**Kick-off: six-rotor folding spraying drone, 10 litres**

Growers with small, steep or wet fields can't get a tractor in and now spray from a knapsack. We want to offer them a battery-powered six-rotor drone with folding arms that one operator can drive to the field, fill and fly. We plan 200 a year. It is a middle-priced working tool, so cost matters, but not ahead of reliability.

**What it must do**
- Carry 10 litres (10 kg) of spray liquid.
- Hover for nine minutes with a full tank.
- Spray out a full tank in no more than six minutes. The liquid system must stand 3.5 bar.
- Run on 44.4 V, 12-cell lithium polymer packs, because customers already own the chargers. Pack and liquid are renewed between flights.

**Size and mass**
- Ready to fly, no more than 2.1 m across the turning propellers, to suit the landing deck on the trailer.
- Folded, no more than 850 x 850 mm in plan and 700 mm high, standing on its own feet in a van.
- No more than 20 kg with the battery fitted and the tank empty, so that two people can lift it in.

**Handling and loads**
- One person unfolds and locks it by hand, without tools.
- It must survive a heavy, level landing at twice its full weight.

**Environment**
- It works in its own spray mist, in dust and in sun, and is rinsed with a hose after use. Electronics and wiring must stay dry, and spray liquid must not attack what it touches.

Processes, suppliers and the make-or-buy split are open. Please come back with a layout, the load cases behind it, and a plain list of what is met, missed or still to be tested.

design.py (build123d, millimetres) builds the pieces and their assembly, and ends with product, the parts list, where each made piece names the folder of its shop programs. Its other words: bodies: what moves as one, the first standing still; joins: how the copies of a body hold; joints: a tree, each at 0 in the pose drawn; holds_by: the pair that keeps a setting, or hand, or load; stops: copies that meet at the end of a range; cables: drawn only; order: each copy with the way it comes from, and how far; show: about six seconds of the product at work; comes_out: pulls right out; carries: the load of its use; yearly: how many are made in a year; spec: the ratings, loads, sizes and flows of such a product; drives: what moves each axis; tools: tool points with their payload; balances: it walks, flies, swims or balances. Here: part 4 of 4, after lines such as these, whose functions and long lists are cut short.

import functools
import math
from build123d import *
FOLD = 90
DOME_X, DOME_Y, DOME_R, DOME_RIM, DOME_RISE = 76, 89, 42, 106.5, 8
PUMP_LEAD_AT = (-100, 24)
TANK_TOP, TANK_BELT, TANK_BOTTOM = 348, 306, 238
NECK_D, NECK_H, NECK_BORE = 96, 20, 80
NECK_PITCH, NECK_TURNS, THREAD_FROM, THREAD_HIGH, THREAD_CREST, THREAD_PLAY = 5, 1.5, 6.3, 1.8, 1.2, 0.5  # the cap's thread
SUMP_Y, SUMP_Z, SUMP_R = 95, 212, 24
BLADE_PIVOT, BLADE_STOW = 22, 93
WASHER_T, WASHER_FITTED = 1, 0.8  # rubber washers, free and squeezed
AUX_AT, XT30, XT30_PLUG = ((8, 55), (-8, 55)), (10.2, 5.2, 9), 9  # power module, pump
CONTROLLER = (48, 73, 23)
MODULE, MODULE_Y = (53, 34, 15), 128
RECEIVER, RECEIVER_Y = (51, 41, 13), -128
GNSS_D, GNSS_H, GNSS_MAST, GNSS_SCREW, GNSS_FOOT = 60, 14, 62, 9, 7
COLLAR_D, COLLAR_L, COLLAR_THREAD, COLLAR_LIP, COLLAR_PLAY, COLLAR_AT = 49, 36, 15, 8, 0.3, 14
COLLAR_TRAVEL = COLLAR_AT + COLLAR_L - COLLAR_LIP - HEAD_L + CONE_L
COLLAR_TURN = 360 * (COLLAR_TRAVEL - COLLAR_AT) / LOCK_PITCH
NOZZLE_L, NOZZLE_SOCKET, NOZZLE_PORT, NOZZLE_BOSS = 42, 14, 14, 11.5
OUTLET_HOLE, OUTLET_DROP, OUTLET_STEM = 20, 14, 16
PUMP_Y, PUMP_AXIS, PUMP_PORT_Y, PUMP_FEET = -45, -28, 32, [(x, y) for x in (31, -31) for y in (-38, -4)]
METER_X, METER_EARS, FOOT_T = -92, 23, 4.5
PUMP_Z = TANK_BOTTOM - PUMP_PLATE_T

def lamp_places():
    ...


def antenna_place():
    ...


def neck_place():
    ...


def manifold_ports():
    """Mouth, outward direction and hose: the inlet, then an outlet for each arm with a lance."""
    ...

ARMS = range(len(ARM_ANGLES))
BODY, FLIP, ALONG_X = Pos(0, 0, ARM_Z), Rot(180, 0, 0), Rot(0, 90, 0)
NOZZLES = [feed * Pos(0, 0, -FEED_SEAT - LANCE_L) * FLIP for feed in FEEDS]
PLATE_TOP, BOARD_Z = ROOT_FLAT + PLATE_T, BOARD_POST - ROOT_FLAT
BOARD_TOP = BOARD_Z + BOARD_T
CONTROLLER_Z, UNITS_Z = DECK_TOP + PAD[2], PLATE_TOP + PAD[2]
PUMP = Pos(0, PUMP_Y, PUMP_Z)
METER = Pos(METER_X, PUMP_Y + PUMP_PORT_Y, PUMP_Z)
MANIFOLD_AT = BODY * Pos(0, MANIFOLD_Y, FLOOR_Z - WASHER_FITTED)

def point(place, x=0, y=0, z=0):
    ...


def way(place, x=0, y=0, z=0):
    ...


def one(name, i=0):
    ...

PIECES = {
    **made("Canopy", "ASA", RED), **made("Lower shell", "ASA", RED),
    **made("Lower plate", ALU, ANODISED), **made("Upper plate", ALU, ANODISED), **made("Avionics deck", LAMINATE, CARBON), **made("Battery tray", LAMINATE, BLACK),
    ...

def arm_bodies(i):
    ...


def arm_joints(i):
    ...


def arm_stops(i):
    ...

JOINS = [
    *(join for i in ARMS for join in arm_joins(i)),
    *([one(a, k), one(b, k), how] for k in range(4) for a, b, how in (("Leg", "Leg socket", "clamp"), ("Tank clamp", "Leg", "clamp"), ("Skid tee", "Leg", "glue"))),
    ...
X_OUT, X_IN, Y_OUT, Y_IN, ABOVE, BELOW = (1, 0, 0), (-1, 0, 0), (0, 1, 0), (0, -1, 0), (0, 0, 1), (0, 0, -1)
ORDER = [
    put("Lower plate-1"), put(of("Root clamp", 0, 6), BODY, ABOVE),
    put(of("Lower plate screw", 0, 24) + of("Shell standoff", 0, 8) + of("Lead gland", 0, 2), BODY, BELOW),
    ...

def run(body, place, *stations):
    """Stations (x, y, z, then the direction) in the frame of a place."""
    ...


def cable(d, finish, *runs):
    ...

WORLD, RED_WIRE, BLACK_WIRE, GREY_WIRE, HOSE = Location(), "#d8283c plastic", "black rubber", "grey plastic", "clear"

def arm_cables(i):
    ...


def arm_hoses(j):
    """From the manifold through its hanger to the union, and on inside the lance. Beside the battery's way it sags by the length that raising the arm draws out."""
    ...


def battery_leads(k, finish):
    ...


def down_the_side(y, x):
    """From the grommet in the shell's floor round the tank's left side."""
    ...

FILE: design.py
def frame_cables():
    (module_plug, pump_plug), plug_top = AUX_AT, BOARD_TOP + XT30[2] + XT30_PLUG
    side, front, mid, high = CONTROLLER[0] / 2, CONTROLLER[1] / 2, UNITS_Z + 7, CONTROLLER_Z + 18
    (gx, gy), port_y, port_z, module = PUMP_LEAD_AT, PUMP_Y + PUMP_PORT_Y, PUMP_Z + PUMP_AXIS, MODULE_Y - MODULE[1] / 2
    inlet, _, _ = manifold_ports()[0]
    return [
        # board to power module, power module to flight controller, flight controller to receiver, receiver to antenna
        cable(4, RED_WIRE, run("frame", BODY, (*module_plug, plug_top, *ABOVE), (module_plug[0], module_plug[1] + 22, mid, *Y_OUT), (module_plug[0], module, mid, *Y_OUT))),
        cable(4, BLACK_WIRE, run("frame", BODY, (0, module, mid, *Y_IN), (0, front, mid, *Y_IN))),
        cable(3, GREY_WIRE, run("frame", BODY, (0, -front, mid, *Y_IN), (0, RECEIVER_Y + RECEIVER[1] / 2, mid, *Y_IN))),
        cable(2, BLACK_WIRE, run("frame", BODY, (RECEIVER[0] / 2, RECEIVER_Y, mid, *X_OUT), (58, -90, mid, 0.3, 1, 0), (70, -54, 18, 0.5, 1, -1), (98, -38, 0, 1, -0.1, -0.35)),
              run("frame", BODY * antenna_place(), (-3.5, 0, -16.5, 1, 0, 1), (0, 0, -8, *ABOVE))),  # it comes down clear of the lower plate's edge
        # satellite units and lamps
        *(cable(3, BLACK_WIRE, run("frame", BODY, (s * 19, front, high, *Y_OUT), (s * (DOME_X - 22), DOME_Y - 8, PLATE_TOP + GNSS_MAST, *ABOVE))) for s in (1, -1)),
        *(cable(1.6, finish, run("frame", BODY, (apart - s * 19, front, CONTROLLER_Z + 3, *Y_OUT), (apart - s * 24, 92, 4, -s * 0.2, 1, -0.4)),
                run("frame", BODY * place, (0, -apart, WASHER_FITTED - 8, *ABOVE)))
          for s, place in zip((1, -1), lamp_places()) for apart, finish in ((1.2, RED_WIRE), (-1.2, BLACK_WIRE))),
        # the pump's supply, the pump's command and the flow meter's pulses
        cable(4, BLACK_WIRE, run("frame", BODY, (*pump_plug, plug_top, *ABOVE), (-26, 54, 28, -1, -0.1, 0), (-72, 38, 18, -1, -0.5, -0.6)), down_the_side(gy + 1.8, gx),
              run("frame", WORLD, (-110, gy + 2, 218, 1, 0, -0.2)), run("frame", PUMP, (-25, 44, -18, *X_OUT))),
        cable(3, GREY_WIRE, run("frame", BODY, (-side, 18, high, *X_IN), (-76, 20, 20, -1, 0, -0.8)), down_the_side(gy - 1.7, gx + 1.6),
              run("frame", WORLD, (-110, gy - 4, 226, 1, -0.1, -0.1), (-60, 14, 224, 1, -0.3, 0)), run("frame", PUMP, (-25, 44, -10, *X_OUT))),
        cable(3, GREY_WIRE, run("frame", BODY, (-side, 12, high, *X_IN), (-79, 16, 21, -1, 0.1, -0.8)), down_the_side(gy - 1.7, gx - 1.6),
              run("frame", WORLD, (-124, gy - 8, 224, 1, -0.5, -0.5)), run("frame", METER, (-12, 12, -18, 1, -1, 0))),
        # hoses: sump to pump, pump to flow meter, flow meter to manifold
        cable(10, HOSE, run("frame", WORLD, (26, SUMP_Y, SUMP_Z - OUTLET_DROP, *X_OUT), (88, (SUMP_Y + port_y) / 2, port_z - 5, *Y_IN), (38, port_y, port_z, *X_IN))),
        cable(8, HOSE, run("frame", WORLD, (-38, port_y, port_z, *X_IN), (METER_X + 28, port_y, port_z, *X_IN))),
        cable(8, HOSE, run("frame", WORLD, (METER_X - 28, port_y, port_z, *X_IN), (-181, port_y, TANK_BELT - 20, *ABOVE), (-146, port_y + 4, 385, 0.5, 0, 1)),
              run("frame", MANIFOLD_AT, (*inlet, *X_OUT))),
    ]


# Rail 44.4 V (50.4 full, 42 at the end of a flight): the battery (16 Ah, 320 A peak, 175 A slow fuse), through the red and black single-pole plugs (250 A),
#   which are the main switch, and 6 AWG leads to the varnished power board (250 A).
#   Loaded, each rotor lifts 45 N at about 4400 rpm and 1.2 N m, and all draw about 87 A for nine minutes; for three seconds at most, 83 N at 6000 rpm and up to 2.4 N m, 248 A in all, then 122 A.
#   Each speed controller (80 A; 14 A in hover, limited to 41 A): a 60 A fuse, an XT60 socket and two 12 AWG leads through its arm; three phase leads go on to the stator.
#   No encoders, no brakes.
#   Pump (36 to 52 V, 1.4 A): an XT30 socket behind a 5 A fuse, and a two-core lead down the tank's side. Power module (0.3 A): an XT30 socket behind a 2 A fuse.
# Rail 5 V, 3 A: the power module, to the flight controller, which feeds receiver, satellite units, lamps and flow meter by their own leads.
# Signals, each by its own lead from the flight controller: speed controllers and pump (2 cores: PWM, ground), flow meter (3: 5 V, ground, pulse),
#   receiver and satellite units (4: 5 V, ground and a serial or CAN pair).
# Stop: the receiver's disarm or a lost link cuts all seven commands; pulling the red plug cuts the supply. There is no stop button.
CABLES = [*(c for i in ARMS for c in arm_cables(i)), *(c for j in range(4) for c in arm_hoses(j)), *battery_leads(0, RED_WIRE), *battery_leads(1, BLACK_WIRE), *frame_cables()]


def each(pattern, value):
    return {pattern.format(i + 1): value for i in ARMS}


product = {
    "name": "Six-rotor folding spraying drone, 10 L",
    "yearly": 200,
    "pieces": PIECES,
    "bodies": {"frame": ["Lower plate-1"], **{name: copies for i in ARMS for name, copies in arm_bodies(i).items()}, "pump rotor": ["Pump rotor-1"], "cap": ["Filler cap-1", "Cap gasket-1", "Breather valve-1"]},
    "joins": JOINS,
    "joints": [*(joint for i in ARMS for joint in arm_joints(i)),
               {"name": "pump", "type": "hinge", "on": "frame", "moves": "pump rotor", "at": point(PUMP, z=PUMP_AXIS), "axis": [0, 1, 0]},
               {"name": "filler", "type": "screw", "on": "frame", "moves": "cap", "at": point(neck_place(), z=NECK_H), "axis": way(neck_place(), z=1), "pitch": NECK_PITCH,
                "range": [0, 360 * NECK_TURNS], "comes_out": True, "holds_by": ["Cap gasket-1", "Tank-1"]}],
    "stops": [stop for i in ARMS for stop in arm_stops(i)],
    "drives": [*({"joint": f"spin {i + 1}", "by": [one("Stator", i), one("Magnet ring", i)], "rated": 1.5, "peak": 2.4, "speed": 36000, "brake": False} for i in ARMS),
               {"joint": "pump", "by": ["Pump-1", "Pump rotor-1"], "rated": 0.15, "peak": 0.3, "speed": 18000, "brake": False}],
    "tools": [{"on": "Tank-1", "at": [0, 0, TANK_BELT], "payload_kg": 10}],
    "balances": True,
    "carries": [{"on": ["Tank-1"], "newtons": 100}],
    "cables": CABLES,
    "order": ORDER,
    "show": [{"move": each("fold {}", -FOLD), "seconds": 1.5},
             {"move": each("lock {}.slide", COLLAR_AT), "seconds": 0.3},
             {"move": {**each("lock {}.slide", COLLAR_TRAVEL), **each("lock {}.turn", COLLAR_TURN)}, "seconds": 1},
             {"move": {**each("spread {}a", BLADE_STOW), **each("spread {}b", BLADE_STOW)}, "seconds": 0.8},
             {"move": {**each("spin {}", 1800), "pump": 1800}, "seconds": 2.6, "steady": True}],
    # the mass is an estimate: dry, with the battery
    "spec": {"grams": 15800, "volts": 44.4, "watts": 3900, "run_hours": 0.15,
             "flows": [{"of": "water", "bar": 0.02, "in": [0, 0, TANK_BELT], "out": [24, SUMP_Y, SUMP_Z - OUTLET_DROP], "bore": 1},
                       *({"of": "water", "bar": 3.5, "in": point(nozzle, z=NOZZLE_PORT - 1), "out": point(nozzle, z=NOZZLE_L - 1), "bore": 1} for nozzle in NOZZLES)]},
}
